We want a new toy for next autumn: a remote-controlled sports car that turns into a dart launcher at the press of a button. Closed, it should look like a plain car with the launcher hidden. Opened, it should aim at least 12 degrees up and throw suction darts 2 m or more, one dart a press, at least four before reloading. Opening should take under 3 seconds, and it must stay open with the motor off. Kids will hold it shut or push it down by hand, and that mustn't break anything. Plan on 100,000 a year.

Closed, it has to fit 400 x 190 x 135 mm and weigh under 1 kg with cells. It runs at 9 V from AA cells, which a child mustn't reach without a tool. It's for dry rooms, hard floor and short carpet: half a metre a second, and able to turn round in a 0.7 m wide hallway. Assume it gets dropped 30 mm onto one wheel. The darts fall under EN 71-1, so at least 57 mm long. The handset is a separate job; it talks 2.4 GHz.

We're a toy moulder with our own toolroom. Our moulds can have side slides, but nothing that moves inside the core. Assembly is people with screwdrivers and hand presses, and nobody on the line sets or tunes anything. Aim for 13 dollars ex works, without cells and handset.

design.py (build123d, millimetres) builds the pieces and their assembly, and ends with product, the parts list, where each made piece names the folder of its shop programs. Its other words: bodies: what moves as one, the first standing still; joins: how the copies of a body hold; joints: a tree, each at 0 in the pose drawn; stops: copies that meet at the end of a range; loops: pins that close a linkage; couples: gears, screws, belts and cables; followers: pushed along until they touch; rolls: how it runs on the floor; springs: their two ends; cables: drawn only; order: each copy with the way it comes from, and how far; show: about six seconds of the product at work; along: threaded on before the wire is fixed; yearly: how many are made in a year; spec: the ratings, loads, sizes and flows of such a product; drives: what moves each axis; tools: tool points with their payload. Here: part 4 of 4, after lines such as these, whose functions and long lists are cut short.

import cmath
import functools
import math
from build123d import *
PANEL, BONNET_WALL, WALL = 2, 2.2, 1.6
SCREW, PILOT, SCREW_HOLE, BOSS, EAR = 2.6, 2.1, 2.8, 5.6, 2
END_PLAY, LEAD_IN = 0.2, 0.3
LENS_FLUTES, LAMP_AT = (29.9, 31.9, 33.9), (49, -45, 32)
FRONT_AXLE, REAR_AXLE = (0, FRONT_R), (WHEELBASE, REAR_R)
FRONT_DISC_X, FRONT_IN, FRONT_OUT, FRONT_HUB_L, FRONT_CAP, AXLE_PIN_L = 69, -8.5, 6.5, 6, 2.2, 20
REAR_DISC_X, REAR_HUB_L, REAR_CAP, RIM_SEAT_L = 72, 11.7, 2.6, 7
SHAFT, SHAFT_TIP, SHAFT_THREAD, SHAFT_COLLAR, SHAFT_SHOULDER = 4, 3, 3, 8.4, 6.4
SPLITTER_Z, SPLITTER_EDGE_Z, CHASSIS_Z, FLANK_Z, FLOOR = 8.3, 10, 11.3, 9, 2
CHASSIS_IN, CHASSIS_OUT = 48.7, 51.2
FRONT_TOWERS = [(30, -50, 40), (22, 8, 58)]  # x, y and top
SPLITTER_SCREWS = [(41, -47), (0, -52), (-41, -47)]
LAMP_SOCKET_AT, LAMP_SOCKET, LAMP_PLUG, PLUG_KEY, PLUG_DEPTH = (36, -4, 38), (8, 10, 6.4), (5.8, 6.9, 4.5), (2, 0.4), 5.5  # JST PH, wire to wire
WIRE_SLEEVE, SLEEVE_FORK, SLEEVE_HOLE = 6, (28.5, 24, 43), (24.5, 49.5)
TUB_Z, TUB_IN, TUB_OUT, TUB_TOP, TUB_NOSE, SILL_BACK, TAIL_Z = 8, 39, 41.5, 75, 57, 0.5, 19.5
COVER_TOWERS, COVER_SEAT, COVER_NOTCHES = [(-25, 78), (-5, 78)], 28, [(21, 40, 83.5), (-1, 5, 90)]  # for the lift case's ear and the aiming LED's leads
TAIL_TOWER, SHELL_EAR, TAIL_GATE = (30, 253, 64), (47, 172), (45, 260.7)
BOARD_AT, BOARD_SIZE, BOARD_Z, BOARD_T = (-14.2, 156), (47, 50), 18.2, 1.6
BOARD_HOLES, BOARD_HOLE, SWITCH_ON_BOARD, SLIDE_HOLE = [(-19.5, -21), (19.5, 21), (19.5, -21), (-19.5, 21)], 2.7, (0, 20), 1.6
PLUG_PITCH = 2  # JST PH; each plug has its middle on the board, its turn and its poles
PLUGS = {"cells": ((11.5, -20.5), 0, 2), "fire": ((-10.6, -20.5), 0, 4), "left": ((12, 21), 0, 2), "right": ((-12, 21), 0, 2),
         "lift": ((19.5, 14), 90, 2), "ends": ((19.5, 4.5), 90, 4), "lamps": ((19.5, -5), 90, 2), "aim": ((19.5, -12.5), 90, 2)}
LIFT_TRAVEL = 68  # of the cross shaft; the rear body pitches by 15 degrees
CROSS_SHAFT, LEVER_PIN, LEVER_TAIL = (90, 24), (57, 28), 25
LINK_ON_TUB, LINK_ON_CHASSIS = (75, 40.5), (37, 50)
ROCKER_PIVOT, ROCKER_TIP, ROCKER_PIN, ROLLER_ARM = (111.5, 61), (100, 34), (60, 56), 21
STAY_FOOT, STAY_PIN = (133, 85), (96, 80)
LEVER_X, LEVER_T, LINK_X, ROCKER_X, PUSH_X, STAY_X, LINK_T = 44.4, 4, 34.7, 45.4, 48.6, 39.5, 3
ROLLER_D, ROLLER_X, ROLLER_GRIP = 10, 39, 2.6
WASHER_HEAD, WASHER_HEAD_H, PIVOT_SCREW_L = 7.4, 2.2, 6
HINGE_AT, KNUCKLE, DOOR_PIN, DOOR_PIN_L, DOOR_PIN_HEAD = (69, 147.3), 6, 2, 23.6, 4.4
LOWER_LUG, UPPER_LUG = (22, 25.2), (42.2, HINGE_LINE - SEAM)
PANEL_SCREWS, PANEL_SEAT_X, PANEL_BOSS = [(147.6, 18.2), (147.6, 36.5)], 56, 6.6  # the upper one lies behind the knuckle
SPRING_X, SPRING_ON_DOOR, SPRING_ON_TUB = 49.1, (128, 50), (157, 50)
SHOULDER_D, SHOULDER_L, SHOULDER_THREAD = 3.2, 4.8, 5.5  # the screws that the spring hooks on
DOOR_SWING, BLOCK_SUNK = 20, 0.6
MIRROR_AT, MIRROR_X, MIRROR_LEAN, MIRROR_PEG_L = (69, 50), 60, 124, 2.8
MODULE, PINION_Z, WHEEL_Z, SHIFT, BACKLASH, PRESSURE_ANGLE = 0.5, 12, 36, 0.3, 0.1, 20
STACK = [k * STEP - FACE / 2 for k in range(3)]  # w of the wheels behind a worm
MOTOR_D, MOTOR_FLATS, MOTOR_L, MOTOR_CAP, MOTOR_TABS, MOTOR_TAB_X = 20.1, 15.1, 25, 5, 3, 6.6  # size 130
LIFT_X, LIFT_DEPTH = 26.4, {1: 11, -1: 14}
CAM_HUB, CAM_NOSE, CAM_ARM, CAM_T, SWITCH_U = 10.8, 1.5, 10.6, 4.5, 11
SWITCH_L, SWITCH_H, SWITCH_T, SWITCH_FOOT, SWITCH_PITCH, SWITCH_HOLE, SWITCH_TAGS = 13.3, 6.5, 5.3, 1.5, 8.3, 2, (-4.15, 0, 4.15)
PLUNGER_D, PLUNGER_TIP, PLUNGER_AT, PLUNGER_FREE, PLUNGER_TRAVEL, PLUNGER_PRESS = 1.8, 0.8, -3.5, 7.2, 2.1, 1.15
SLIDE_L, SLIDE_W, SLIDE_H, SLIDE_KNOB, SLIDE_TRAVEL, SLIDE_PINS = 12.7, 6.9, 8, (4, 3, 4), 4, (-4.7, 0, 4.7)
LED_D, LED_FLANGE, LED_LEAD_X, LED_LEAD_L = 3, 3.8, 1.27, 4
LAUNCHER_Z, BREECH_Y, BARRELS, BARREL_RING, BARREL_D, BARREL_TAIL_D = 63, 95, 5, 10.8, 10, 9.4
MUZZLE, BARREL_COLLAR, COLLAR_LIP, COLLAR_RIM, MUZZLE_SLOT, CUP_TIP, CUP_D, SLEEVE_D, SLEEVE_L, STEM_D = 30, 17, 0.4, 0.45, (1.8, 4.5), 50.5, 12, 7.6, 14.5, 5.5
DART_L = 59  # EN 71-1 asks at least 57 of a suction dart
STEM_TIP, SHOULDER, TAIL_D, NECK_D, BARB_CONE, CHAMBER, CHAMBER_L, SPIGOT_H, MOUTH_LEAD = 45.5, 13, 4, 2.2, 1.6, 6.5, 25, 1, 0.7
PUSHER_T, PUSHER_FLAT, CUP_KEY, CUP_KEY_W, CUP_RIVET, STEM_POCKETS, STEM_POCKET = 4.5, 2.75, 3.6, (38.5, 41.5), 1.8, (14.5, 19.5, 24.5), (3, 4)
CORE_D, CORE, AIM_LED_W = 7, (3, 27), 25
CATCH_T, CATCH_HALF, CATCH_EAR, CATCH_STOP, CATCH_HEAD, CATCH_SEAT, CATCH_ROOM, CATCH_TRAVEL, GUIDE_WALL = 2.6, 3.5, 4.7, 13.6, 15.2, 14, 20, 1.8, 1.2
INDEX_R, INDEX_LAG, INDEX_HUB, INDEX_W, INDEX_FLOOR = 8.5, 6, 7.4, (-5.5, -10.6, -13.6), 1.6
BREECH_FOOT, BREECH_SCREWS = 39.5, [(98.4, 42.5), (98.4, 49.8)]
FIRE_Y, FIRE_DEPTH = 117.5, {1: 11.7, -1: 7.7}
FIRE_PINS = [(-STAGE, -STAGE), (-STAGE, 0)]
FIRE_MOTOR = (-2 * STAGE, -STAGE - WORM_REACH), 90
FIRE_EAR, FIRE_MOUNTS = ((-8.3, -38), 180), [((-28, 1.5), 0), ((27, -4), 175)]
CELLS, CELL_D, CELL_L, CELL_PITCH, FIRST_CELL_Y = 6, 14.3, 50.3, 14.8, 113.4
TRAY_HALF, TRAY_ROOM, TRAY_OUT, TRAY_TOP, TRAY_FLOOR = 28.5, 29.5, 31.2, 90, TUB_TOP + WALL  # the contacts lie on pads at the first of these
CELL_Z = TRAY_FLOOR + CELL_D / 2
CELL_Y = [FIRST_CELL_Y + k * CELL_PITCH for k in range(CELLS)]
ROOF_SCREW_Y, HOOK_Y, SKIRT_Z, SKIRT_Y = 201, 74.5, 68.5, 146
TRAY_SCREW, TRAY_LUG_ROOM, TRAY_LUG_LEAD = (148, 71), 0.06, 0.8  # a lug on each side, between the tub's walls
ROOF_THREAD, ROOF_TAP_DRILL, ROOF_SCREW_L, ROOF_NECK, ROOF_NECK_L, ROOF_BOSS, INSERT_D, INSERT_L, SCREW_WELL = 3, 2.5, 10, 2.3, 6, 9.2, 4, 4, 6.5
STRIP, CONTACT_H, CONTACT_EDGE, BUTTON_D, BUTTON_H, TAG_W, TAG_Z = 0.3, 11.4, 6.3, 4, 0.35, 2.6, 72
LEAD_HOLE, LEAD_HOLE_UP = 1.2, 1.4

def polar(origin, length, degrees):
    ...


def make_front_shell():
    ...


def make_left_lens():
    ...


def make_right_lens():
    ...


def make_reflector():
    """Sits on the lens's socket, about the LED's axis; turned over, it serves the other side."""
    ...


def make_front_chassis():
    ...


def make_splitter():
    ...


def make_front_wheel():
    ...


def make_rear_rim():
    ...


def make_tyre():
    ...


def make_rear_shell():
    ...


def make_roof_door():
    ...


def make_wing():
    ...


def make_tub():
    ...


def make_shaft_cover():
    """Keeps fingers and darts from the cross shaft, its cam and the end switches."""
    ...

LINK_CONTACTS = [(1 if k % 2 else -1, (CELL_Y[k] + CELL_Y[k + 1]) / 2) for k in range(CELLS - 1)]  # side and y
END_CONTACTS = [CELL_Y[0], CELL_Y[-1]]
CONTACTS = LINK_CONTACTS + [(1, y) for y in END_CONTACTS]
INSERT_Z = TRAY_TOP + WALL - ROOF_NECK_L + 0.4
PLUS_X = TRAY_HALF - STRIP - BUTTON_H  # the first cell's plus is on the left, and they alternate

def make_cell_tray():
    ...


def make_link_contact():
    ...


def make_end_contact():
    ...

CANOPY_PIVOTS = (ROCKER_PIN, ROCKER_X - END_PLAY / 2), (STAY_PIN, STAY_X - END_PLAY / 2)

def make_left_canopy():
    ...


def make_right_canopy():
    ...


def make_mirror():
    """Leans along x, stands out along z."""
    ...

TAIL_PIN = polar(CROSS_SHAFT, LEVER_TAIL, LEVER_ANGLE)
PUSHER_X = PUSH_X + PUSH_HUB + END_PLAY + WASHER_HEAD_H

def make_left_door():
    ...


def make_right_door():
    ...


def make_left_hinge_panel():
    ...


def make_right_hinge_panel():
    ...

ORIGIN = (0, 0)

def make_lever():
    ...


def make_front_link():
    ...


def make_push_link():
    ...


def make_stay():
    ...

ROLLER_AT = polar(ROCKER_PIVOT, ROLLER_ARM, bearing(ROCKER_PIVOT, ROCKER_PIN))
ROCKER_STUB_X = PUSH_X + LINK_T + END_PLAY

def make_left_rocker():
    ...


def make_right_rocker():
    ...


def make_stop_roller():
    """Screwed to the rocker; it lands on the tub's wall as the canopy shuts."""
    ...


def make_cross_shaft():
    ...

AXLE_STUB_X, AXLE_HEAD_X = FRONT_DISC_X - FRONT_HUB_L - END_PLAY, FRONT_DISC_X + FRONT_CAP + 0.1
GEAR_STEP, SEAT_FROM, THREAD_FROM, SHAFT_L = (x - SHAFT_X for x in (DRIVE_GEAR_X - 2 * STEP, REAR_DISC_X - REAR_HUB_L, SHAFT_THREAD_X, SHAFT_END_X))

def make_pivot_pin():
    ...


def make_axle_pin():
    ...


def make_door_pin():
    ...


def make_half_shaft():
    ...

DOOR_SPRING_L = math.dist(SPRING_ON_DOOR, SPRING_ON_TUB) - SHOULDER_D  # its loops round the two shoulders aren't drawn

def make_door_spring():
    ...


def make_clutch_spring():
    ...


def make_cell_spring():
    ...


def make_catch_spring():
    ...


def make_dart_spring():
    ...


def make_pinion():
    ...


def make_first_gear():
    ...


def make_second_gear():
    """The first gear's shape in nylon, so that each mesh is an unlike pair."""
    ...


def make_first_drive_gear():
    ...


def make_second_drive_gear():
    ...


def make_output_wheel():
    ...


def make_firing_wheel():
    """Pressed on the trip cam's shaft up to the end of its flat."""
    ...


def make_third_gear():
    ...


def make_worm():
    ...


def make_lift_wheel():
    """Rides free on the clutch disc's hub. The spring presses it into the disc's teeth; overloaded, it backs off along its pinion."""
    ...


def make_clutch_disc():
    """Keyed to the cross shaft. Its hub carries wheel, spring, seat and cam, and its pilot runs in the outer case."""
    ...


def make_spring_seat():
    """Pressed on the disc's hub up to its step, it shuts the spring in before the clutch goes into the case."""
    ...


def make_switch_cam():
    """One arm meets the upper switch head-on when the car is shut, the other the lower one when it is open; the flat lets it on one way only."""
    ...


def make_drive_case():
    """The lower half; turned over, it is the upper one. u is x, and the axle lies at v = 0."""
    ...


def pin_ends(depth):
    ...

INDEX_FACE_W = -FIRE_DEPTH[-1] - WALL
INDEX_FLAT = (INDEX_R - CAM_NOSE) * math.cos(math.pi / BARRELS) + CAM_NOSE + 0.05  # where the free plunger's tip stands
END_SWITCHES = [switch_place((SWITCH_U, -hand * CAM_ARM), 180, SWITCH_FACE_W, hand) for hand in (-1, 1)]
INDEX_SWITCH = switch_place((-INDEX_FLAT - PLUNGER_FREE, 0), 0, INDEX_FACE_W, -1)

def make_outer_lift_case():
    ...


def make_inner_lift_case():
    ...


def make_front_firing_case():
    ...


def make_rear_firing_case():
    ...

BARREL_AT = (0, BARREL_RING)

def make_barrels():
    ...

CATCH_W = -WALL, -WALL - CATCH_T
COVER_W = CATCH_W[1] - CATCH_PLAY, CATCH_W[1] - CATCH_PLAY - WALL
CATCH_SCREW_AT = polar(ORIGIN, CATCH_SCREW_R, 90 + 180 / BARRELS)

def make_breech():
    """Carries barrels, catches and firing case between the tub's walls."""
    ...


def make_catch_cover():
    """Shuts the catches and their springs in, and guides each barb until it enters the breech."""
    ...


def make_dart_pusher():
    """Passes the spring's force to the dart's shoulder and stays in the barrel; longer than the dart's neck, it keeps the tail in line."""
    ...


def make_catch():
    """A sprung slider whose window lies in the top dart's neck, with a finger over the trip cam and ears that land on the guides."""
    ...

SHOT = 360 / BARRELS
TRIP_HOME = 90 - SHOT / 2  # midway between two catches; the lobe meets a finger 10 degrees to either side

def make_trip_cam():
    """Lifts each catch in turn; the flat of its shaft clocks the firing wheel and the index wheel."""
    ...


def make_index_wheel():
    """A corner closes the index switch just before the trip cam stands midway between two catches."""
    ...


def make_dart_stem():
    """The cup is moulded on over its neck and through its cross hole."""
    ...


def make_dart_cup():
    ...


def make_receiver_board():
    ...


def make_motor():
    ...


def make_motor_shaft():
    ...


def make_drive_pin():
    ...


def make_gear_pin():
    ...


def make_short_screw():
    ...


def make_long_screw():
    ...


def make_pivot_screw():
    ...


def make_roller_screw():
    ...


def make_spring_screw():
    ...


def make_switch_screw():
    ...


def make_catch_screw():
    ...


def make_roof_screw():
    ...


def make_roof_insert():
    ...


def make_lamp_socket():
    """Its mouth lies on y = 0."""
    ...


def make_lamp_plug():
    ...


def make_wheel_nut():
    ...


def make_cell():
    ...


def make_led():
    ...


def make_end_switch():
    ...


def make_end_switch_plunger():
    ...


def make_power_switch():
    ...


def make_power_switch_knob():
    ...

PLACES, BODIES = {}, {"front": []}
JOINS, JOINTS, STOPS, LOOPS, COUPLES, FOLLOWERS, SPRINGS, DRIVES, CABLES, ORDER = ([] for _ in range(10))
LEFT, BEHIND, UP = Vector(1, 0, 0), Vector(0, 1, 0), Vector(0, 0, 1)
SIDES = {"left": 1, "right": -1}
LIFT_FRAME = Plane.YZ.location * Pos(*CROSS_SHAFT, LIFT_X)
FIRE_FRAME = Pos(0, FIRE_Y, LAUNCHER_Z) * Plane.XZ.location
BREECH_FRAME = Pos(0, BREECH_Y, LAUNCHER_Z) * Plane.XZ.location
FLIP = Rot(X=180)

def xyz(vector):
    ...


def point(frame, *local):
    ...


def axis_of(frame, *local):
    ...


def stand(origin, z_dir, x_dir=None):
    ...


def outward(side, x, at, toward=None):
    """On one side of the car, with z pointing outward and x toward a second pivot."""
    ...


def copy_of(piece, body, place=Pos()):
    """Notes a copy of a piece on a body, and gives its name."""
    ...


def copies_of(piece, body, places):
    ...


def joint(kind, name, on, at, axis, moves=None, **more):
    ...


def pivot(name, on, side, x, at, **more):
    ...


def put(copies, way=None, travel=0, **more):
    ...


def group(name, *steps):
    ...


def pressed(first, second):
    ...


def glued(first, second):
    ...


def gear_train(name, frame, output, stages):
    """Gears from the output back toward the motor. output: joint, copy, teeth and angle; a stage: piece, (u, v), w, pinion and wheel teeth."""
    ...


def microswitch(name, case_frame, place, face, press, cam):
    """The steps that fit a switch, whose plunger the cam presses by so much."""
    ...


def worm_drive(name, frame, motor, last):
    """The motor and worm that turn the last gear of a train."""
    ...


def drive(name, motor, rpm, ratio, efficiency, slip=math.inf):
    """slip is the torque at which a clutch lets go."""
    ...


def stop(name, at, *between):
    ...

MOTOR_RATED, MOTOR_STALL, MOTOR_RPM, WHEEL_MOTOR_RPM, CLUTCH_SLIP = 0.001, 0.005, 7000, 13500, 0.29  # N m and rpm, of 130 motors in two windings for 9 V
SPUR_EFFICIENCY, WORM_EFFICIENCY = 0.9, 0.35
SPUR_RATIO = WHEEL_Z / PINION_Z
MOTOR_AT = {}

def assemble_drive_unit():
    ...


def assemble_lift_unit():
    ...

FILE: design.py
BARREL_FRAMES = [BREECH_FRAME * Rot(Z=360 * k / BARRELS) for k in range(BARRELS)]
AIM_LED = BREECH_FRAME * Pos(Z=AIM_LED_W) * Rot(Z=90)

def assemble_firing_unit():
    rear, front = copy_of("Rear firing case", "rear", FIRE_FRAME), copy_of("Front firing case", "rear", FIRE_FRAME)
    shaft_frame = FIRE_FRAME * Rot(Z=TRIP_HOME)
    cam, index = copy_of("Trip cam", "trip cam", shaft_frame), copy_of("Index wheel", "trip cam", shaft_frame)
    wheel = pressed(copy_of("Firing wheel", "trip cam", shaft_frame * Pos(Z=STACK[2])), cam)
    joint("hinge", "fire", "rear", BREECH_FRAME.position, axis_of(BREECH_FRAME), moves="trip cam")
    (second, first), last = gear_train("fire", FIRE_FRAME, ("fire", wheel, WHEEL_Z, TRIP_HOME), [("Second gear", FIRE_PINS[1], STACK[1], PINION_Z, WHEEL_Z), ("First gear", FIRE_PINS[0], STACK[0], PINION_Z, WHEEL_Z)])
    motor, parts, MOTOR_AT["fire"] = worm_drive("fire", FIRE_FRAME, FIRE_MOTOR, last)
    drive("fire", parts, MOTOR_RPM, WHEEL_Z * SPUR_RATIO ** 2, WORM_EFFICIENCY * SPUR_EFFICIENCY ** 2)
    pins = copies_of("Gear pin", "rear", [FIRE_FRAME * Pos(*at, pin_ends(FIRE_DEPTH)[-1]) for at in FIRE_PINS])
    case_screw = copy_of("Short screw", "rear", FIRE_FRAME * Pos(*FIRE_EAR[0], -EAR) * FLIP)
    index_screw = copy_of("Catch screw", "trip cam", FIRE_FRAME * Pos(Z=INDEX_W[2]) * FLIP)
    nose = polar(ORIGIN, INDEX_R - CAM_NOSE, INDEX_LAG)
    press = nose[0] + math.sqrt((CAM_NOSE + PLUNGER_TIP) ** 2 - (nose[1] - PLUNGER_D / 2 + PLUNGER_TIP) ** 2) - PLUNGER_TIP - INDEX_FLAT
    inside = [put(copies, BEHIND, 35) for copies in (wheel, pins, motor, second, first, rear, case_screw, index, index_screw)]
    return group("firing unit", put(front), put(cam, -BEHIND, 35), *inside, *microswitch("index switch", FIRE_FRAME, INDEX_SWITCH, INDEX_FACE_W, press, index)), cam


def assemble_launcher():
    gearbox, cam = assemble_firing_unit()
    breech, barrels = copy_of("Breech", "rear", BREECH_FRAME), copy_of("Barrels", "rear", BREECH_FRAME)
    pushers, springs, catches, catch_springs, darts = [], [], [], [], []
    for k, frame in enumerate(BARREL_FRAMES, 1):
        dart, pusher, catch, place, radial = f"dart {k}", f"pusher {k}", f"catch {k}", frame * Pos(*BARREL_AT), axis_of(frame, 0, 1, 0)
        springs.append(copy_of("Dart spring", "rear", place * Pos(Z=SPIGOT_H)))
        pushers.append(copy_of("Dart pusher", pusher, place))
        catches.append(copy_of("Catch", catch, frame))
        seat, abutment = (point(frame, 0, v, sum(CATCH_W) / 2) for v in (CATCH_SEAT, CATCH_ROOM))
        catch_springs.append(copy_of("Catch spring", "rear", stand(seat, radial)))
        stem, cup = copy_of("Dart stem", dart, place), copy_of("Dart cup", dart, place)
        JOINS.append([cup, stem, "overmould"])
        darts.append(put(group(dart, put(stem), put(cup, -BEHIND, 15)), -BEHIND, 45, aside={catches[-1]: xyz(radial * (TAIL_D - NECK_D) / 2)}))  # the barb's cone lifts the catch
        joint("slide", catch, "rear", seat, radial, range=[0, CATCH_TRAVEL])
        FOLLOWERS.append({"joint": catch, "between": [catches[-1], cam], "toward": -1})
        stop(catch, 0, catches[-1], breech)
        SPRINGS.append({"copy": catch_springs[-1], "from": [catch, xyz(seat)], "to": ["rear", xyz(abutment)]})
        joint("slide", dart, "rear", place.position, -BEHIND, range=[0, MUZZLE + DART_L - CUP_TIP + 2], comes_out=True, after={"lift": LIFT_TRAVEL, "fire": (k - 0.5) * SHOT})
        joint("slide", pusher, "rear", point(place, 0, 0, SHOULDER), -BEHIND, range=[0, CHAMBER_L - SHOULDER])
        FOLLOWERS.append({"joint": pusher, "between": [pushers[-1], stem], "toward": 1})
        stop(pusher, CHAMBER_L - SHOULDER, pushers[-1], barrels)
        SPRINGS.append({"copy": springs[-1], "from": ["rear", xyz(point(place, 0, 0, SPIGOT_H))], "to": [pusher, xyz(point(place, 0, 0, SHOULDER - PUSHER_T))]})
    led, cover = glued(copy_of("Aiming LED", "rear", AIM_LED), barrels), copy_of("Catch cover", "rear", BREECH_FRAME)
    cover_screws = copies_of("Catch screw", "rear", [frame * Pos(*CATCH_SCREW_AT, COVER_W[1]) * FLIP for frame in BARREL_FRAMES])
    centre = copy_of("Short screw", "rear", BREECH_FRAME * Pos(Z=CORE[0] - EAR) * FLIP)
    mounts = copies_of("Long screw", "rear", [FIRE_FRAME * Pos(*at, -EAR) * FLIP for at, _ in FIRE_MOUNTS])
    launcher = group("launcher", put(barrels), put(led, -BEHIND, 15), *[put(copies, BEHIND, 40) for copies in (pushers, springs, breech, centre, catches, catch_springs, cover, cover_screws, gearbox, mounts)])
    screws = [put(copies_of("Short screw", "rear", [outward(side, TUB_OUT, at) for at in BREECH_SCREWS]), side * LEFT, 25) for side in SIDES.values()]
    return [put(launcher, UP, 85), *screws, *darts]


BOARD_FRAME = Pos(*BOARD_AT, BOARD_Z)


def assemble_board():
    board, frame = copy_of("Receiver board", "rear", BOARD_FRAME), BOARD_FRAME * Pos(*SWITCH_ON_BOARD) * FLIP
    switch = [copy_of("Power switch", "rear", frame), copy_of("Power switch knob", "power", frame)]
    JOINS.append([switch[0], board, "solder"])
    joint("slide", "power", "rear", point(frame, 0, 0, SLIDE_H / 2), LEFT, range=[0, SLIDE_TRAVEL])
    screws = copies_of("Short screw", "rear", [BOARD_FRAME * Pos(*at, BOARD_T) for at in BOARD_HOLES])
    return [put(group("receiver", put(board), put(switch, -UP, 10)), UP, 75), put(screws, UP, 70)]


def assemble_waist():
    """Two levers on the cross shaft and two front links join the rear body to the front chassis."""
    shaft, levers, links = copy_of("Cross shaft", "levers", outward(1, 0, CROSS_SHAFT, LEVER_PIN)), [], []
    pivot("waist", "front", 1, LEVER_X, LEVER_PIN, moves="levers")
    joint("hinge", "lift", "levers", (LIFT_X, *CROSS_SHAFT), -LEFT, moves="rear", range=[0, LIFT_TRAVEL])
    for hand, side in SIDES.items():
        body, out = f"{hand} front link", side * LEFT
        lever = pressed(copy_of("Lever", "levers", outward(side, LEVER_X, CROSS_SHAFT, LEVER_PIN)), shaft)
        pin = pressed(copy_of("Pivot pin", "levers", outward(side, CHASSIS_OUT + END_PLAY, LEVER_PIN)), lever)
        link = copy_of("Front link", body, outward(side, LINK_X, LINK_ON_TUB, LINK_ON_CHASSIS))
        screws = copies_of("Pivot screw", body, [outward(side, TUB_OUT + END_PLAY, at) for at in (LINK_ON_TUB, LINK_ON_CHASSIS)])
        pivot(body, "front", side, TUB_IN, LINK_ON_CHASSIS)
        LOOPS.append({"between": [body, "rear"], "at": [side * TUB_IN, *LINK_ON_TUB], "axis": xyz(LEFT)})
        levers.append(put(lever, out, 25))
        links += [put(pin, out, 20), put(link, -out, 12), put(screws, out, 20)]
    for end in 0, LIFT_TRAVEL:
        stop("lift", end, "Lever-1", "Tub-1")
    cover_screws = copies_of("Short screw", "rear", [Pos(*at, COVER_SEAT - EAR) * FLIP for at in COVER_TOWERS])
    chassis, cover = put(copy_of("Front chassis", "front"), path=[[0, -1, -3], [0, -90, 0]]), put(copy_of("Shaft cover", "rear"), UP, 70)
    return [put(shaft, -LEFT, 110), *levers, chassis, *links, cover, put(cover_screws, -UP, 30)]  # the levers go on against their shut stops


def contact_place(side, y):
    return stand((side * TRAY_HALF, y, TRAY_FLOOR), -side * LEFT, -side * BEHIND)


def assemble_tray():
    """Each contact slides down behind its lips and snaps under a barb; those at a cell's minus end carry a coil."""
    tray, contacts = copy_of("Cell tray", "rear"), []
    for side, y in CONTACTS:
        plate = copy_of("Link contact" if (side, y) in LINK_CONTACTS else "End contact", "rear", contact_place(side, y))
        JOINS.append([plate, tray, "snap"])
        for k, cell_y in enumerate(CELL_Y):
            if abs(cell_y - y) < 0.6 * CELL_PITCH and (-1) ** k != side:
                spring = copy_of("Cell spring", "rear", stand((side * (TRAY_HALF - STRIP), cell_y, CELL_Z), -side * LEFT))
                JOINS.append([spring, plate, "solder"])
                plate = group(f"contact {k + 1}", put(plate), put(spring, -side * LEFT, 10))
        contacts.append(put(plate, UP, 25))
    insert = pressed(copy_of("Roof insert", "rear", Pos(0, ROOF_SCREW_Y, INSERT_Z)), tray)
    screws = [put(copy_of("Short screw", "rear", outward(side, TUB_OUT, TRAY_SCREW)), side * LEFT, 25) for side in SIDES.values()]
    return [put(group("cell holder", put(tray), put(insert, UP, 15), *contacts), UP, 30), *screws]


def assemble_canopy_links(hand, side):
    """A push link from the lever's tail turns the rocker, which lifts the canopy; the stay guides its rear."""
    push, rocker, canopy, stay = (f"{hand} {part}" for part in ("push link", "rocker", "canopy", "stay"))
    out = side * LEFT
    pivot(push, "levers", side, PUSH_X, TAIL_PIN)
    pivot(rocker, "rear", side, ROCKER_X, ROCKER_PIVOT)
    pivot(canopy, rocker, side, ROCKER_X, ROCKER_PIN)
    pivot(stay, "rear", side, STAY_X, STAY_FOOT)
    LOOPS.extend({"between": bodies, "at": [side * x, *at], "axis": xyz(LEFT)} for bodies, x, at in (([push, rocker], PUSH_X, ROCKER_TIP), ([stay, canopy], STAY_X, STAY_PIN)))
    half = copy_of(f"{hand.title()} canopy", canopy)
    mirror_copy = glued(copy_of("Mirror", canopy, outward(side, MIRROR_X, MIRROR_AT, polar(MIRROR_AT, 1, MIRROR_LEAN))), half)
    eye_screws = copies_of("Pivot screw", canopy, [outward(side, x, at) * FLIP for at, x in CANOPY_PIVOTS])
    roller_screw = copy_of("Roller screw", rocker, outward(side, ROCKER_X + ROLLER_GRIP, ROLLER_AT))
    arm = group(rocker, put(copy_of(f"{hand.title()} rocker", rocker, outward(side, ROCKER_X, ROCKER_PIVOT))), put(copy_of("Stop roller", rocker, outward(side, ROCKER_X, ROLLER_AT)), -out, 15), put(roller_screw, out, 15))
    guide = copy_of("Stay", stay, outward(side, STAY_X, STAY_FOOT, STAY_PIN))
    link = copy_of("Push link", push, outward(side, PUSH_X, TAIL_PIN, ROCKER_TIP))
    seats = ("levers", PUSHER_X - WASHER_HEAD_H, TAIL_PIN), (rocker, ROCKER_STUB_X, ROCKER_TIP), ("rear", ROCKER_X + LINK_T + END_PLAY, ROCKER_PIVOT), ("rear", STAY_X + LINK_T + END_PLAY, STAY_FOOT)
    screws = [copy_of("Pivot screw", on, outward(side, x, at)) for on, x, at in seats]
    shell = group(canopy, put(half), put(mirror_copy, out, 12))
    # Rocker and stay are swung up for the canopy, one side at a time: their eyes are then in the open, and a driver reaches across the car
    return [*[put(copies, out, 40) for copies in (arm, guide, screws[2:], shell)], put(eye_screws, -out, 9), put(link, out, 25), put(screws[:2], out, 25)], screws[0]


def assemble_rear_shell():
    shell = copy_of("Rear shell", "rear")
    wing = glued(copy_of("Wing", "rear"), shell)
    x, y, z = TAIL_TOWER
    screws = copies_of("Short screw", "rear", [Pos(side * x, y, z - EAR) * FLIP for side in SIDES.values()])
    screws += copies_of("Long screw", "rear", [Pos(side * SHELL_EAR[0], SHELL_EAR[1], TUB_TOP - EAR - 0.1) * FLIP for side in SIDES.values()])
    return [put(group("tail", put(shell), put(wing, UP, 25)), path=[[0, 14, 22], [0, 0, 70]]), put(screws, -UP, 75)]


LAMPS = [stand((side * LAMP_AT[0], LAMP_AT[1] + 1, LAMP_AT[2]), -BEHIND, LEFT) for side in SIDES.values()]


def assemble_nose():
    shell, lamps, wheels = copy_of("Front shell", "front"), [], []
    for (hand, side), lamp in zip(SIDES.items(), LAMPS):
        lens, body = glued(copy_of(f"{hand.title()} lens", "front"), shell), f"{hand} front wheel"
        reflector = glued(copy_of("Reflector", "front", Pos(side * LAMP_AT[0], *LAMP_AT[1:]) * Rot(Y=90 - 90 * side)), lens)
        lamps += [put(lens, -BEHIND, 25), put(reflector, BEHIND, 10), put(glued(copy_of("Headlamp LED", "front", lamp), lens), BEHIND, 10)]
        pivot(body, "front", side, FRONT_DISC_X, FRONT_AXLE)
        pin = pressed(copy_of("Axle pin", "front", outward(side, AXLE_HEAD_X, FRONT_AXLE)), "Front chassis-1")
        wheels += [put(copies, side * LEFT, 35) for copies in (copy_of("Front wheel", body, outward(side, FRONT_DISC_X, FRONT_AXLE)), pin)]
    screws = copies_of("Short screw", "front", [Pos(side * x, y, z - EAR) * FLIP for x, y, z in FRONT_TOWERS for side in SIDES.values()])
    splitter_screws = copies_of("Short screw", "front", [Pos(*at, CHASSIS_Z - EAR) * FLIP for at in SPLITTER_SCREWS])
    bonnet = put(group("bonnet", put(shell), *lamps), path=[[0, -12, 0], [0, -20, 90]], turn={"at": [0, 12, 70], "axis": xyz(-LEFT), "angle": 24})
    socket, plug = (copy_of(piece, "front", Pos(*LAMP_SOCKET_AT)) for piece in ("Lamp socket", "Lamp plug"))
    connector = [put(glued(socket, "Front chassis-1"), UP, 15), put(plug, -BEHIND, 10)]  # plugged in while the bonnet lies beside the chassis
    return [*connector, bonnet, put(screws, -UP, 60), put(copy_of("Splitter", "front"), -UP, 20), put(splitter_screws, -UP, 15), *wheels]


def assemble_door(hand, side, pusher):
    """The lever's tail screw pushes the door 3 degrees open against a spring; a hand can pull it wide."""
    body, out, hinge = f"{hand} door", side * LEFT, (side * HINGE_AT[0], HINGE_AT[1])
    panel, door = copy_of(f"{hand.title()} hinge panel", "rear"), copy_of(f"{hand.title()} door", body)
    screws = copies_of("Short screw", "rear", [outward(side, PANEL_SEAT_X + EAR, at) for at in PANEL_SCREWS])
    pin = pressed(copy_of("Door pin", "rear", Pos(*hinge, LOWER_LUG[0]) * FLIP), panel)
    anchor = copy_of("Spring screw", "rear", outward(side, SPRING_X + SHOULDER_L / 2, SPRING_ON_TUB))
    hook = copy_of("Spring screw", body, outward(side, SPRING_X - SHOULDER_L / 2, SPRING_ON_DOOR) * FLIP)
    frame = stand((side * SPRING_X, SPRING_ON_DOOR[0] + SHOULDER_D / 2, SPRING_ON_DOOR[1]), BEHIND)
    spring = copy_of("Door spring", "rear", frame)
    SPRINGS.append({"copy": spring, "from": [body, xyz(frame.position)], "to": ["rear", xyz(point(frame, 0, 0, DOOR_SPRING_L))]})
    joint("hinge", body, "rear", (*hinge, LOWER_LUG[1]), side * UP, range=[0, DOOR_SWING])
    FOLLOWERS.append({"joint": body, "between": [door, pusher], "toward": -1})
    stop(body, DOOR_SWING, door, "Tub-1")
    leaf = group(body, put(door), put(spring, -out, 15), put(hook, -out, 15))  # the screw goes through the spring's front loop
    return [put(panel, out, 40), put(screws, out, 30), put(leaf, out, 40), put(pin, -UP, 35), put(anchor, out, 15)]  # and the last through its rear loop, while the rear shell is off


def assemble_rear_wheel(hand, side, shaft):
    body, place = f"{hand} rear wheel", outward(side, REAR_DISC_X, REAR_AXLE)
    rim = pressed(copy_of("Rear rim", body, place), shaft)
    wheel = group(body, put(rim), put(pressed(copy_of("Tyre", body, place), rim), -side * LEFT, 30))
    return [put(wheel, side * LEFT, 35), put(copy_of("Wheel nut", body, place * Pos(Z=REAR_CAP)), side * LEFT, 20)]


def assemble_cells():
    cells = copies_of("Cell", "rear", [stand(((-1) ** k * (PLUS_X - CELL_L), y, CELL_Z), (-1) ** k * LEFT) for k, y in enumerate(CELL_Y)])
    door = put(copy_of("Roof door", "rear"), path=[[0, 4, 0], [0, 0, 30]], turn={"at": [0, HOOK_Y - 1, TRAY_TOP + 2], "axis": xyz(LEFT), "angle": 6})
    return [put(cells, UP, 30), door, put(copy_of("Roof screw", "rear", Pos(0, ROOF_SCREW_Y, TRAY_TOP + WALL)), UP, 20)]


def assemble_car():
    """Every plug goes into the board before the tray covers it."""
    tub, waist = copy_of("Tub", "rear"), assemble_waist()
    drive_unit, shafts = assemble_drive_unit()
    steps = [put(tub), *assemble_board(), *drive_unit, *assemble_lift_unit(), *waist, *assemble_launcher(), *assemble_tray()]
    wheels = []
    for hand, side in SIDES.items():
        canopy, pusher = assemble_canopy_links(hand, side)
        steps += canopy + assemble_door(hand, side, pusher)
        wheels += assemble_rear_wheel(hand, side, shafts[hand])
    ORDER.extend(steps + assemble_rear_shell() + assemble_nose() + wheels + assemble_cells())


assemble_car()


MOTOR_WIRE, SIGNAL_WIRE, PLUG_H = 1.1, 0.8, 8
POLES = "#c82020 plastic", "#202020 plastic"


def lead(d, finish, points, body="rear"):
    points = [Vector(p) for p in points]
    runs = [(b - a).normalized() for a, b in zip(points, points[1:])]
    ways = [runs[0]] + [(a + b).normalized() for a, b in zip(runs, runs[1:])] + [runs[-1]]
    CABLES.append({"d": d, "finish": finish, "through": [[body, xyz(p), xyz(way)] for p, way in zip(points, ways)]})


def plug_pad(name, pole):
    at, turn, poles = PLUGS[name]
    return polar(at, (pole - (poles - 1) / 2) * PLUG_PITCH, turn)


def to_plug(name, pole):
    """The last points of a lead, down through its plug."""
    return [point(BOARD_FRAME, *plug_pad(name, pole), BOARD_T + height) for height in (PLUG_H, PLUG_H / 2, 0)]


def motor_tag(name, pole, y=1):
    return point(MOTOR_AT[name], (-1) ** pole * MOTOR_TAB_X, y, 0.4 - MOTOR_L - MOTOR_TABS)


def switch_tag(frame, pole):
    """The signal lead ends on NO and the ground lead on COM; NC stays free."""
    common, normally_open, _ = SWITCH_TAGS
    return point(frame, (normally_open, common)[pole], -SWITCH_FOOT - 3.5, SWITCH_T / 2)


def wire_car():
    for pole, colour in enumerate(POLES):
        s = (-1) ** pole
        for hand, side in SIDES.items():  # up through the drive case's window, and forward over it
            tag, plug = motor_tag(hand, pole, -side * s), to_plug(hand, pole)
            x, y = side * 1.3, tag.Y + s * 1.4
            lead(MOTOR_WIRE, colour, [tag, (x, y, tag.Z + 3.5), (x, y, 49), (x + side * pole, y - 6, 55 + s), (plug[0].X, 190, 53), (plug[0].X, plug[0].Y + 1, 40), *plug])
        tag, plug = motor_tag("lift", pole, 0) - LEFT, to_plug("lift", pole)
        lead(MOTOR_WIRE, colour, [tag, (18, tag.Y + 0.2, tag.Z), (10.5, tag.Y + 0.2, tag.Z), (plug[0].X + 0.3, plug[0].Y, tag.Z - 4.5), *plug[1 + (tag.Z < 35):]])
        tag, plug = motor_tag("fire", pole, 0) + BEHIND, to_plug("fire", pole)
        lead(MOTOR_WIRE, colour, [tag, (tag.X, 122, tag.Z - 0.1), (tag.X, 126.4, tag.Z - 0.1), (tag.X, 130.1, 17.2), (tag.X, 129.6, 22), (tag.X, 128.6, 31), ((tag.X + plug[0].X) / 2, 131.5, 36), *plug])
        y, plug = END_CONTACTS[pole], to_plug("cells", pole)
        lead(MOTOR_WIRE, colour, [(TRAY_HALF - STRIP, y, TAG_Z + LEAD_HOLE_UP), (TRAY_HALF - 5, y + s * 2, TAG_Z - 2), (13, y + s * 15.5, 58), (plug[0].X + 1, plug[0].Y, 40), *plug])
        tag, plug = point(AIM_LED, s * LED_LEAD_X, 0, -LED_LEAD_L), to_plug("aim", pole)
        y = tag.Y + 1.4 + s * 0.7
        lead(SIGNAL_WIRE, colour, [tag, (0, y, tag.Z - 2.5), (0, y, 56), (0, y + 1, 47), (1 + s, 86, 43), (2 + s, 92, 40.5), (2 + s, 95.5, 37), (3 + s, 102, 36), (plug[0].X + s, plug[0].Y - 8, 36), *plug])
        x, z = SLEEVE_HOLE
        plug = to_plug("lamps", pole)
        lead(SIGNAL_WIRE, colour, [(x + s, BREECH_Y + 6, z), (x + s, BREECH_Y + 12, z), (18 + s, 122, z + 1.5), (plug[0].X + 1 + s, plug[0].Y - 7, 45), *plug])
        for k, place in enumerate(END_SWITCHES):
            tag, plug = switch_tag(LIFT_FRAME * place, pole), to_plug("ends", pole + 2 * k)
            lead(SIGNAL_WIRE, colour, [tag, tag + 4 * BEHIND, (7.5 - 3 * k, 124, 33 - 3 * k + s), (plug[0].X + 2 - 5 * k + s, plug[0].Y - 7, 40 + 2 * k), *plug])
        tag, plug = switch_tag(FIRE_FRAME * INDEX_SWITCH, pole), to_plug("fire", pole + 2)
        lead(SIGNAL_WIRE, colour, [tag, tag - 2.5 * LEFT, (tag.X - 3, 135 + s, tag.Z - 4), (plug[0].X + 0.5, 137 + s, 48), (plug[0].X, plug[0].Y + 0.5, 38), *plug])
        (x, y, z), (socket_x, mouth, socket_z) = SLEEVE_FORK, LAMP_SOCKET_AT
        rear, front = Vector(socket_x + s, mouth + LAMP_SOCKET[1], socket_z), Vector(socket_x + s, mouth + PLUG_DEPTH - LAMP_PLUG[1], socket_z)
        lead(SIGNAL_WIRE, colour, [(x + s, y - 5, z), (x + 1 + s, y - 8, z - 0.5), rear + Vector(-1, 4, 0.5), rear], "front")
        side, tag = s, point(LAMPS[pole], s * LED_LEAD_X, 0, -LED_LEAD_L)
        lead(SIGNAL_WIRE, colour, [front, front - 4 * BEHIND, (20 + 4 * s, -13, 36), (side * 8, -18 - 2 * s, 33 + 2 * s), (side * 38, -30, 32), tag + 4 * BEHIND, tag], "front")  # slack to plug them in
    inner = [point(lamp, -side * LED_LEAD_X, 0, -LED_LEAD_L) for lamp, side in zip(LAMPS, SIDES.values())]
    lead(SIGNAL_WIRE, "#e8e8e8 plastic", [inner[0], inner[0] + Vector(-2, 4, 0), (36, -37, 29), (-36, -37, 29), inner[1] + Vector(2, 4, 0), inner[1]], "front")
    (x, z), fork = SLEEVE_HOLE, Vector(SLEEVE_FORK)
    rising, falling = Vector(0, -1, 0.2).normalized(), Vector(0, -1, -0.75).normalized()  # the bow is the slack: 95 long, the sleeve still reaches when the car is open
    way = [("rear", (x, BREECH_Y + 6, z), -BEHIND), ("rear", (x, BREECH_Y - 2, z), -BEHIND), ("rear", (x, BREECH_Y - 12, z + 1), rising),
           ("front", fork + Vector(0, 25, 21), falling), ("front", fork + 2 * BEHIND, -BEHIND), ("front", fork - 5 * BEHIND, -BEHIND)]
    CABLES.append({"d": WIRE_SLEEVE, "finish": "#d4d6de plastic", "through": [[body, xyz(p), xyz(heading)] for body, p, heading in way]})


wire_car()


if __name__ == "__main__":
    assembly = Compound(children=[
        PLACES["Tub"][0] * make_tub(),  # Tub-1
        PLACES["Cross shaft"][0] * make_cross_shaft(),  # Cross shaft-1
        *[place * piece for piece in [make_lever()] for place in PLACES["Lever"]],  # Lever
        *[place * piece for piece in [make_pivot_pin()] for place in PLACES["Pivot pin"]],  # Pivot pin
        *[place * piece for piece in [make_front_link()] for place in PLACES["Front link"]],  # Front link
        *[place * piece for piece in [make_pivot_screw()] for place in PLACES["Pivot screw"]],  # Pivot screw
        PLACES["Shaft cover"][0] * make_shaft_cover(),  # Shaft cover-1
        PLACES["Front chassis"][0] * make_front_chassis(),  # Front chassis-1
        PLACES["Lamp socket"][0] * make_lamp_socket(),  # Lamp socket-1
        PLACES["Lamp plug"][0] * make_lamp_plug(),  # Lamp plug-1
        *[place * piece for piece in [make_drive_case()] for place in PLACES["Drive case"]],  # Drive case
        *[place * piece for piece in [make_half_shaft()] for place in PLACES["Half shaft"]],  # Half shaft
        *[place * piece for piece in [make_output_wheel()] for place in PLACES["Output wheel"]],  # Output wheel
        *[place * piece for piece in [make_second_gear()] for place in PLACES["Second gear"]],  # Second gear
        *[place * piece for piece in [make_first_gear()] for place in PLACES["First gear"]],  # First gear
        *[place * piece for piece in [make_second_drive_gear()] for place in PLACES["Second drive gear"]],  # Second drive gear
        *[place * piece for piece in [make_first_drive_gear()] for place in PLACES["First drive gear"]],  # First drive gear
        *[place * piece for piece in [make_pinion()] for place in PLACES["Pinion"]],  # Pinion
        *[place * piece for piece in [make_motor()] for place in PLACES["Wheel motor"]],  # Wheel motor
        *[place * piece for piece in [make_motor_shaft()] for place in PLACES["Wheel motor shaft"]],  # Wheel motor shaft
        *[place * piece for piece in [make_motor()] for place in PLACES["Motor"]],  # Motor
        *[place * piece for piece in [make_motor_shaft()] for place in PLACES["Motor shaft"]],  # Motor shaft
        *[place * piece for piece in [make_drive_pin()] for place in PLACES["Drive pin"]],  # Drive pin
        *[place * piece for piece in [make_long_screw()] for place in PLACES["Long screw"]],  # Long screw
        PLACES["Receiver board"][0] * make_receiver_board(),  # Receiver board-1
        PLACES["Power switch"][0] * make_power_switch(),  # Power switch-1
        PLACES["Power switch knob"][0] * make_power_switch_knob(),  # Power switch knob-1
        *[place * piece for piece in [make_short_screw()] for place in PLACES["Short screw"]],  # Short screw
        PLACES["Inner lift case"][0] * make_inner_lift_case(),  # Inner lift case-1
        PLACES["Outer lift case"][0] * make_outer_lift_case(),  # Outer lift case-1
        PLACES["Spring seat"][0] * make_spring_seat(),  # Spring seat-1
        PLACES["Clutch disc"][0] * make_clutch_disc(),  # Clutch disc-1
        PLACES["Lift wheel"][0] * make_lift_wheel(),  # Lift wheel-1
        PLACES["Switch cam"][0] * make_switch_cam(),  # Switch cam-1
        PLACES["Clutch spring"][0] * make_clutch_spring(),  # Clutch spring-1
        PLACES["Third gear"][0] * make_third_gear(),  # Third gear-1
        *[place * piece for piece in [make_worm()] for place in PLACES["Worm"]],  # Worm
        *[place * piece for piece in [make_gear_pin()] for place in PLACES["Gear pin"]],  # Gear pin
        *[place * piece for piece in [make_end_switch()] for place in PLACES["End switch"]],  # End switch
        *[place * piece for piece in [make_end_switch_plunger()] for place in PLACES["End switch plunger"]],  # End switch plunger
        *[place * piece for piece in [make_switch_screw()] for place in PLACES["Switch screw"]],  # Switch screw
        PLACES["Rear firing case"][0] * make_rear_firing_case(),  # Rear firing case-1
        PLACES["Front firing case"][0] * make_front_firing_case(),  # Front firing case-1

        PLACES["Firing wheel"][0] * make_firing_wheel(),  # Firing wheel-1
        PLACES["Index wheel"][0] * make_index_wheel(),  # Index wheel-1
        PLACES["Trip cam"][0] * make_trip_cam(),  # Trip cam-1
        PLACES["Breech"][0] * make_breech(),  # Breech-1
        PLACES["Barrels"][0] * make_barrels(),  # Barrels-1
        *[place * piece for piece in [make_dart_spring()] for place in PLACES["Dart spring"]],  # Dart spring
        *[place * piece for piece in [make_dart_pusher()] for place in PLACES["Dart pusher"]],  # Dart pusher
        *[place * piece for piece in [make_catch()] for place in PLACES["Catch"]],  # Catch
        *[place * piece for piece in [make_catch_spring()] for place in PLACES["Catch spring"]],  # Catch spring
        PLACES["Catch cover"][0] * make_catch_cover(),  # Catch cover-1
        *[place * piece for piece in [make_dart_stem()] for place in PLACES["Dart stem"]],  # Dart stem
        *[place * piece for piece in [make_dart_cup()] for place in PLACES["Dart cup"]],  # Dart cup
        PLACES["Aiming LED"][0] * make_led(),  # Aiming LED-1
        *[place * piece for piece in [make_catch_screw()] for place in PLACES["Catch screw"]],  # Catch screw
        PLACES["Cell tray"][0] * make_cell_tray(),  # Cell tray-1
        *[place * piece for piece in [make_link_contact()] for place in PLACES["Link contact"]],  # Link contact
        *[place * piece for piece in [make_end_contact()] for place in PLACES["End contact"]],  # End contact
        *[place * piece for piece in [make_cell_spring()] for place in PLACES["Cell spring"]],  # Cell spring
        PLACES["Roof insert"][0] * make_roof_insert(),  # Roof insert-1
        PLACES["Left canopy"][0] * make_left_canopy(),  # Left canopy-1
        *[place * piece for piece in [make_mirror()] for place in PLACES["Mirror"]],  # Mirror
        *[place * piece for piece in [make_roller_screw()] for place in PLACES["Roller screw"]],  # Roller screw
        PLACES["Left rocker"][0] * make_left_rocker(),  # Left rocker-1
        *[place * piece for piece in [make_stop_roller()] for place in PLACES["Stop roller"]],  # Stop roller
        *[place * piece for piece in [make_stay()] for place in PLACES["Stay"]],  # Stay
        *[place * piece for piece in [make_push_link()] for place in PLACES["Push link"]],  # Push link
        PLACES["Left hinge panel"][0] * make_left_hinge_panel(),  # Left hinge panel-1
        PLACES["Left door"][0] * make_left_door(),  # Left door-1
        *[place * piece for piece in [make_door_pin()] for place in PLACES["Door pin"]],  # Door pin
        *[place * piece for piece in [make_spring_screw()] for place in PLACES["Spring screw"]],  # Spring screw
        *[place * piece for piece in [make_door_spring()] for place in PLACES["Door spring"]],  # Door spring
        *[place * piece for piece in [make_rear_rim()] for place in PLACES["Rear rim"]],  # Rear rim
        *[place * piece for piece in [make_tyre()] for place in PLACES["Tyre"]],  # Tyre
        *[place * piece for piece in [make_wheel_nut()] for place in PLACES["Wheel nut"]],  # Wheel nut
        PLACES["Right canopy"][0] * make_right_canopy(),  # Right canopy-1
        PLACES["Right rocker"][0] * make_right_rocker(),  # Right rocker-1
        PLACES["Right hinge panel"][0] * make_right_hinge_panel(),  # Right hinge panel-1
        PLACES["Right door"][0] * make_right_door(),  # Right door-1
        PLACES["Rear shell"][0] * make_rear_shell(),  # Rear shell-1
        PLACES["Wing"][0] * make_wing(),  # Wing-1
        PLACES["Front shell"][0] * make_front_shell(),  # Front shell-1
        PLACES["Left lens"][0] * make_left_lens(),  # Left lens-1
        *[place * piece for piece in [make_reflector()] for place in PLACES["Reflector"]],  # Reflector
        *[place * piece for piece in [make_led()] for place in PLACES["Headlamp LED"]],  # Headlamp LED
        *[place * piece for piece in [make_axle_pin()] for place in PLACES["Axle pin"]],  # Axle pin
        *[place * piece for piece in [make_front_wheel()] for place in PLACES["Front wheel"]],  # Front wheel
        PLACES["Right lens"][0] * make_right_lens(),  # Right lens-1
        PLACES["Splitter"][0] * make_splitter(),  # Splitter-1
        *[place * piece for piece in [make_cell()] for place in PLACES["Cell"]],  # Cell
        PLACES["Roof door"][0] * make_roof_door(),  # Roof door-1
        PLACES["Roof screw"][0] * make_roof_screw(),  # Roof screw-1
    ])


def made(piece, material, finish, **more):
    return {piece: {"folder": piece.lower().replace(" ", "_"), "material": material, "finish": finish, **more}}


def bought(piece, name, material, finish, grams, **more):
    return {piece: {"bought": name, "material": material, "finish": finish, "grams": grams, **more}}


def flanged_screw(piece, length, shoulder=0):
    thread = {"male": True, "d": SCREW, "pitch": -1.17, "from": [0, 0, -shoulder], "to": [0, 0, -shoulder - length]}
    name = f"washer-head tapping screw {SCREW} x {length}" + f", shoulder {SHOULDER_D} x {shoulder}" * bool(shoulder)
    return bought(piece, name, "steel", "nickel", round(0.6 + 0.06 * shoulder, 2), threads=[thread])


RED, BLACK, GREY, PALE, WHITE = "#ee3a34 plastic", "#1c1c1e plastic", "#9a9ca4 plastic", "#ccd2e0 plastic", "#ecebe4 plastic"
MOTOR = f"small brushed DC motor 130, 9 V, {MOTOR_RPM} rpm, 0.5 A at stall, with varistor and knurled shaft"
WHEEL_MOTOR = f"small brushed DC motor 130, 9 V, {WHEEL_MOTOR_RPM} rpm, 0.9 A at stall, with varistor and knurled shaft"
END_SWITCH = "sealed long-stroke pin-plunger microswitch, SPDT, 0.1 A, 13.3 x 6.5 x 5.3, cam-operable, trips at 0.8 of 2.1 mm travel"
LAMP_CONNECTOR = "wire-to-wire connector, JST PH pattern, 2 poles, keyed"
POWER_SWITCH = "slide switch SPDT, 3 A, 12.7 x 6.9, 4 mm travel, lever 4"
MADE = {
    ("ABS", RED): ["Front shell", "Rear shell", "Wing", "Left door", "Right door", "Left hinge panel", "Right hinge panel", "Mirror", "Cell tray"],
    ("ABS", BLACK): ["Tub", "Front chassis", "Splitter", "Front wheel", "Rear rim", "Drive case", "Outer lift case", "Inner lift case",
                     "Front firing case", "Rear firing case", "Breech", "Catch cover", "Shaft cover"],
    ("PP", BLACK): ["Dart stem"],
    ("ABS", PALE): ["Barrels", "Reflector"],
    ("PS", "clear"): ["Left lens", "Right lens"],
    ("TPE", "black rubber"): ["Tyre"],
    ("TPE", RED): ["Dart cup"],
    ("acetal (POM)", GREY): ["Lever", "Front link", "Push link", "Left rocker", "Right rocker", "Stay", "Stop roller"],
    ("acetal (POM)", WHITE): ["First gear", "First drive gear", "Output wheel", "Firing wheel", "Index wheel", "Third gear", "Clutch disc", "Spring seat", "Catch", "Dart pusher"],
    ("PA6", WHITE): ["Pinion", "Worm", "Second gear", "Second drive gear", "Lift wheel", "Switch cam", "Trip cam"],
    ("cold-heading steel C10C", "nickel"): ["Pivot pin", "Axle pin", "Door pin"],
    ("free-cutting steel 11SMnPb30", "zinc steel"): ["Cross shaft"],
    ("stainless steel 304", "stainless steel"): ["Door spring", "Dart spring", "Catch spring"],
    ("spring steel", "steel"): ["Clutch spring"],
    ("stainless steel 304", "nickel"): ["Cell spring"],
    ("stainless spring steel 301", "nickel"): ["Link contact", "End contact"],
    ("FR4", "green"): ["Receiver board"],
}
PIECES = {name: entry for (material, finish), names in MADE.items() for piece in names for name, entry in made(piece, material, finish).items()}
PIECES |= made("Left canopy", "ABS", BLACK) | made("Right canopy", "ABS", BLACK)
PIECES |= made("Half shaft", "cold-heading steel C10C", "nickel", threads=[{"male": True, "d": SHAFT_THREAD, "pitch": 0.5, "from": [0, 0, THREAD_FROM], "to": [0, 0, SHAFT_L]}])
PIECES |= made("Roof door", "ABS", BLACK, threads=[{"male": False, "d": ROOF_THREAD, "pitch": 0.5, "from": [0, ROOF_SCREW_Y, TRAY_TOP + WALL], "to": [0, ROOF_SCREW_Y, TRAY_TOP]}])
PIECES |= bought("Motor", MOTOR, "steel", "zinc steel", 16.6) | bought("Motor shaft", MOTOR, "steel", "steel", 0.27)
PIECES |= bought("Wheel motor", WHEEL_MOTOR, "steel", "zinc steel", 16.6) | bought("Wheel motor shaft", WHEEL_MOTOR, "steel", "steel", 0.27)
PIECES |= bought("Lamp socket", LAMP_CONNECTOR, "PA6", WHITE, 0.4) | bought("Lamp plug", LAMP_CONNECTOR, "PA6", WHITE, 0.2)
PIECES |= bought("Roof screw", f"captive pan-head screw M{ROOF_THREAD} x {ROOF_SCREW_L}, shank necked to {ROOF_NECK}", "steel", "nickel", 0.7,
                 threads=[{"male": True, "d": ROOF_THREAD, "pitch": 0.5, "from": [0, 0, -ROOF_NECK_L], "to": [0, 0, -ROOF_SCREW_L]}])
PIECES |= bought("End switch", END_SWITCH, "pbt", "black plastic", 0.52) | bought("End switch plunger", END_SWITCH, "pbt", "red plastic", 0.01)
PIECES |= bought("Power switch", POWER_SWITCH, "zinc steel", "zinc steel", 1.54) | bought("Power switch knob", POWER_SWITCH, "pom", "black plastic", 0.3)
PIECES |= flanged_screw("Pivot screw", PIVOT_SCREW_L) | flanged_screw("Roller screw", 8) | flanged_screw("Spring screw", SHOULDER_THREAD, SHOULDER_L)
PIECES |= {"Short screw": {"bought": "TAPPING 2.6x8"}, "Long screw": {"bought": "TAPPING 2.6x12"}, "Wheel nut": {"bought": "ISO10511 M3"}, "Cell": {"bought": "CELL AA", "grams": 23},
           "Drive pin": {"bought": "ISO2338 2x12"}, "Gear pin": {"bought": "ISO2338 2x20"}, "Switch screw": {"bought": "TAPPING 1.7x10"}, "Catch screw": {"bought": "TAPPING 1.7x6"},
           "Roof insert": {"bought": "INSERT M3x4"},
           "Headlamp LED": {"bought": "LED 3", "finish": "clear"}, "Aiming LED": {"bought": "LED 3", "finish": "#ffb020 plastic"}}

product = {
    "name": "Transforming radio-controlled dart launcher car",
    "yearly": 100000,
    "pieces": PIECES,
    "bodies": BODIES,
    "joins": JOINS,
    "joints": JOINTS,
    "stops": STOPS,
    "loops": LOOPS,
    "couples": COUPLES,
    "followers": FOLLOWERS,
    "springs": SPRINGS,
    "drives": DRIVES,
    "rolls": {"along": xyz(-BEHIND), "wheels": [["left front wheel", "Front wheel-1"], ["right front wheel", "Front wheel-2"], ["left rear wheel", "Tyre-1"], ["right rear wheel", "Tyre-2"]]},
    "tools": [{"on": "Barrels-1", "at": xyz(point(BREECH_FRAME, 0, 0, MUZZLE)), "payload_kg": 0.006}],
    # Rails: 9 V from six AA cells, through the slide switch, a 1.5 A resettable fuse and a Schottky diode against reversed cells; 3.3 V, 60 mA, from the board's regulator for controller and radio.
    # A suppressor diode clamps the 9 V rail near 11 V when the car is pushed and its motors generate.
    # The two wheel motors hang on one DRV8833 (plugs left, right; 0.9 A each at stall), the lift and firing motors on the other (lift, fire; 0.5 A).
    # Each motor has its own resettable fuse, which opens within seconds of a stall: it holds 0.25 A for a wheel, 0.16 A for the others.
    # The end switches pull two inputs low (ends) 2 degrees before each stop, and the controller brakes the lift there; the clutch slips only if the body is held or forced.
    # The controller fires only while the open switch is pressed. One press of the button turns the trip cam until the index switch closes again (fire): one dart, and all catches shut.
    # The headlamps, in series on 9 V (lamps), and the aiming LED on 3.3 V (aim) take 9 mA each, and burn while the car is on.
    # The slide switch is the stop: it cuts both rails.
    "cables": CABLES,
    "order": ORDER,
    "show": [
        {"move": {"roll": 220}, "seconds": 0.9},
        {"move": {"lift": LIFT_TRAVEL}, "seconds": 2.1},
        {"light": True, "move": {"fire": SHOT / 2}, "seconds": 0.4},
        {"move": {"dart 1": 40}, "seconds": 0.15},
        {"move": {"fire": 1.5 * SHOT}, "seconds": 0.6},
        {"move": {"dart 2": 40}, "seconds": 0.15},
        {"move": {"fire": 2.5 * SHOT}, "seconds": 0.6},
        {"move": {"dart 3": 40}, "seconds": 0.15},
        {"move": {"fire": 3 * SHOT}, "seconds": 0.3},
        {"move": {"roll": 0}, "seconds": 0.9},
    ],
    "spec": {"grams": 850, "volts": 9},
}
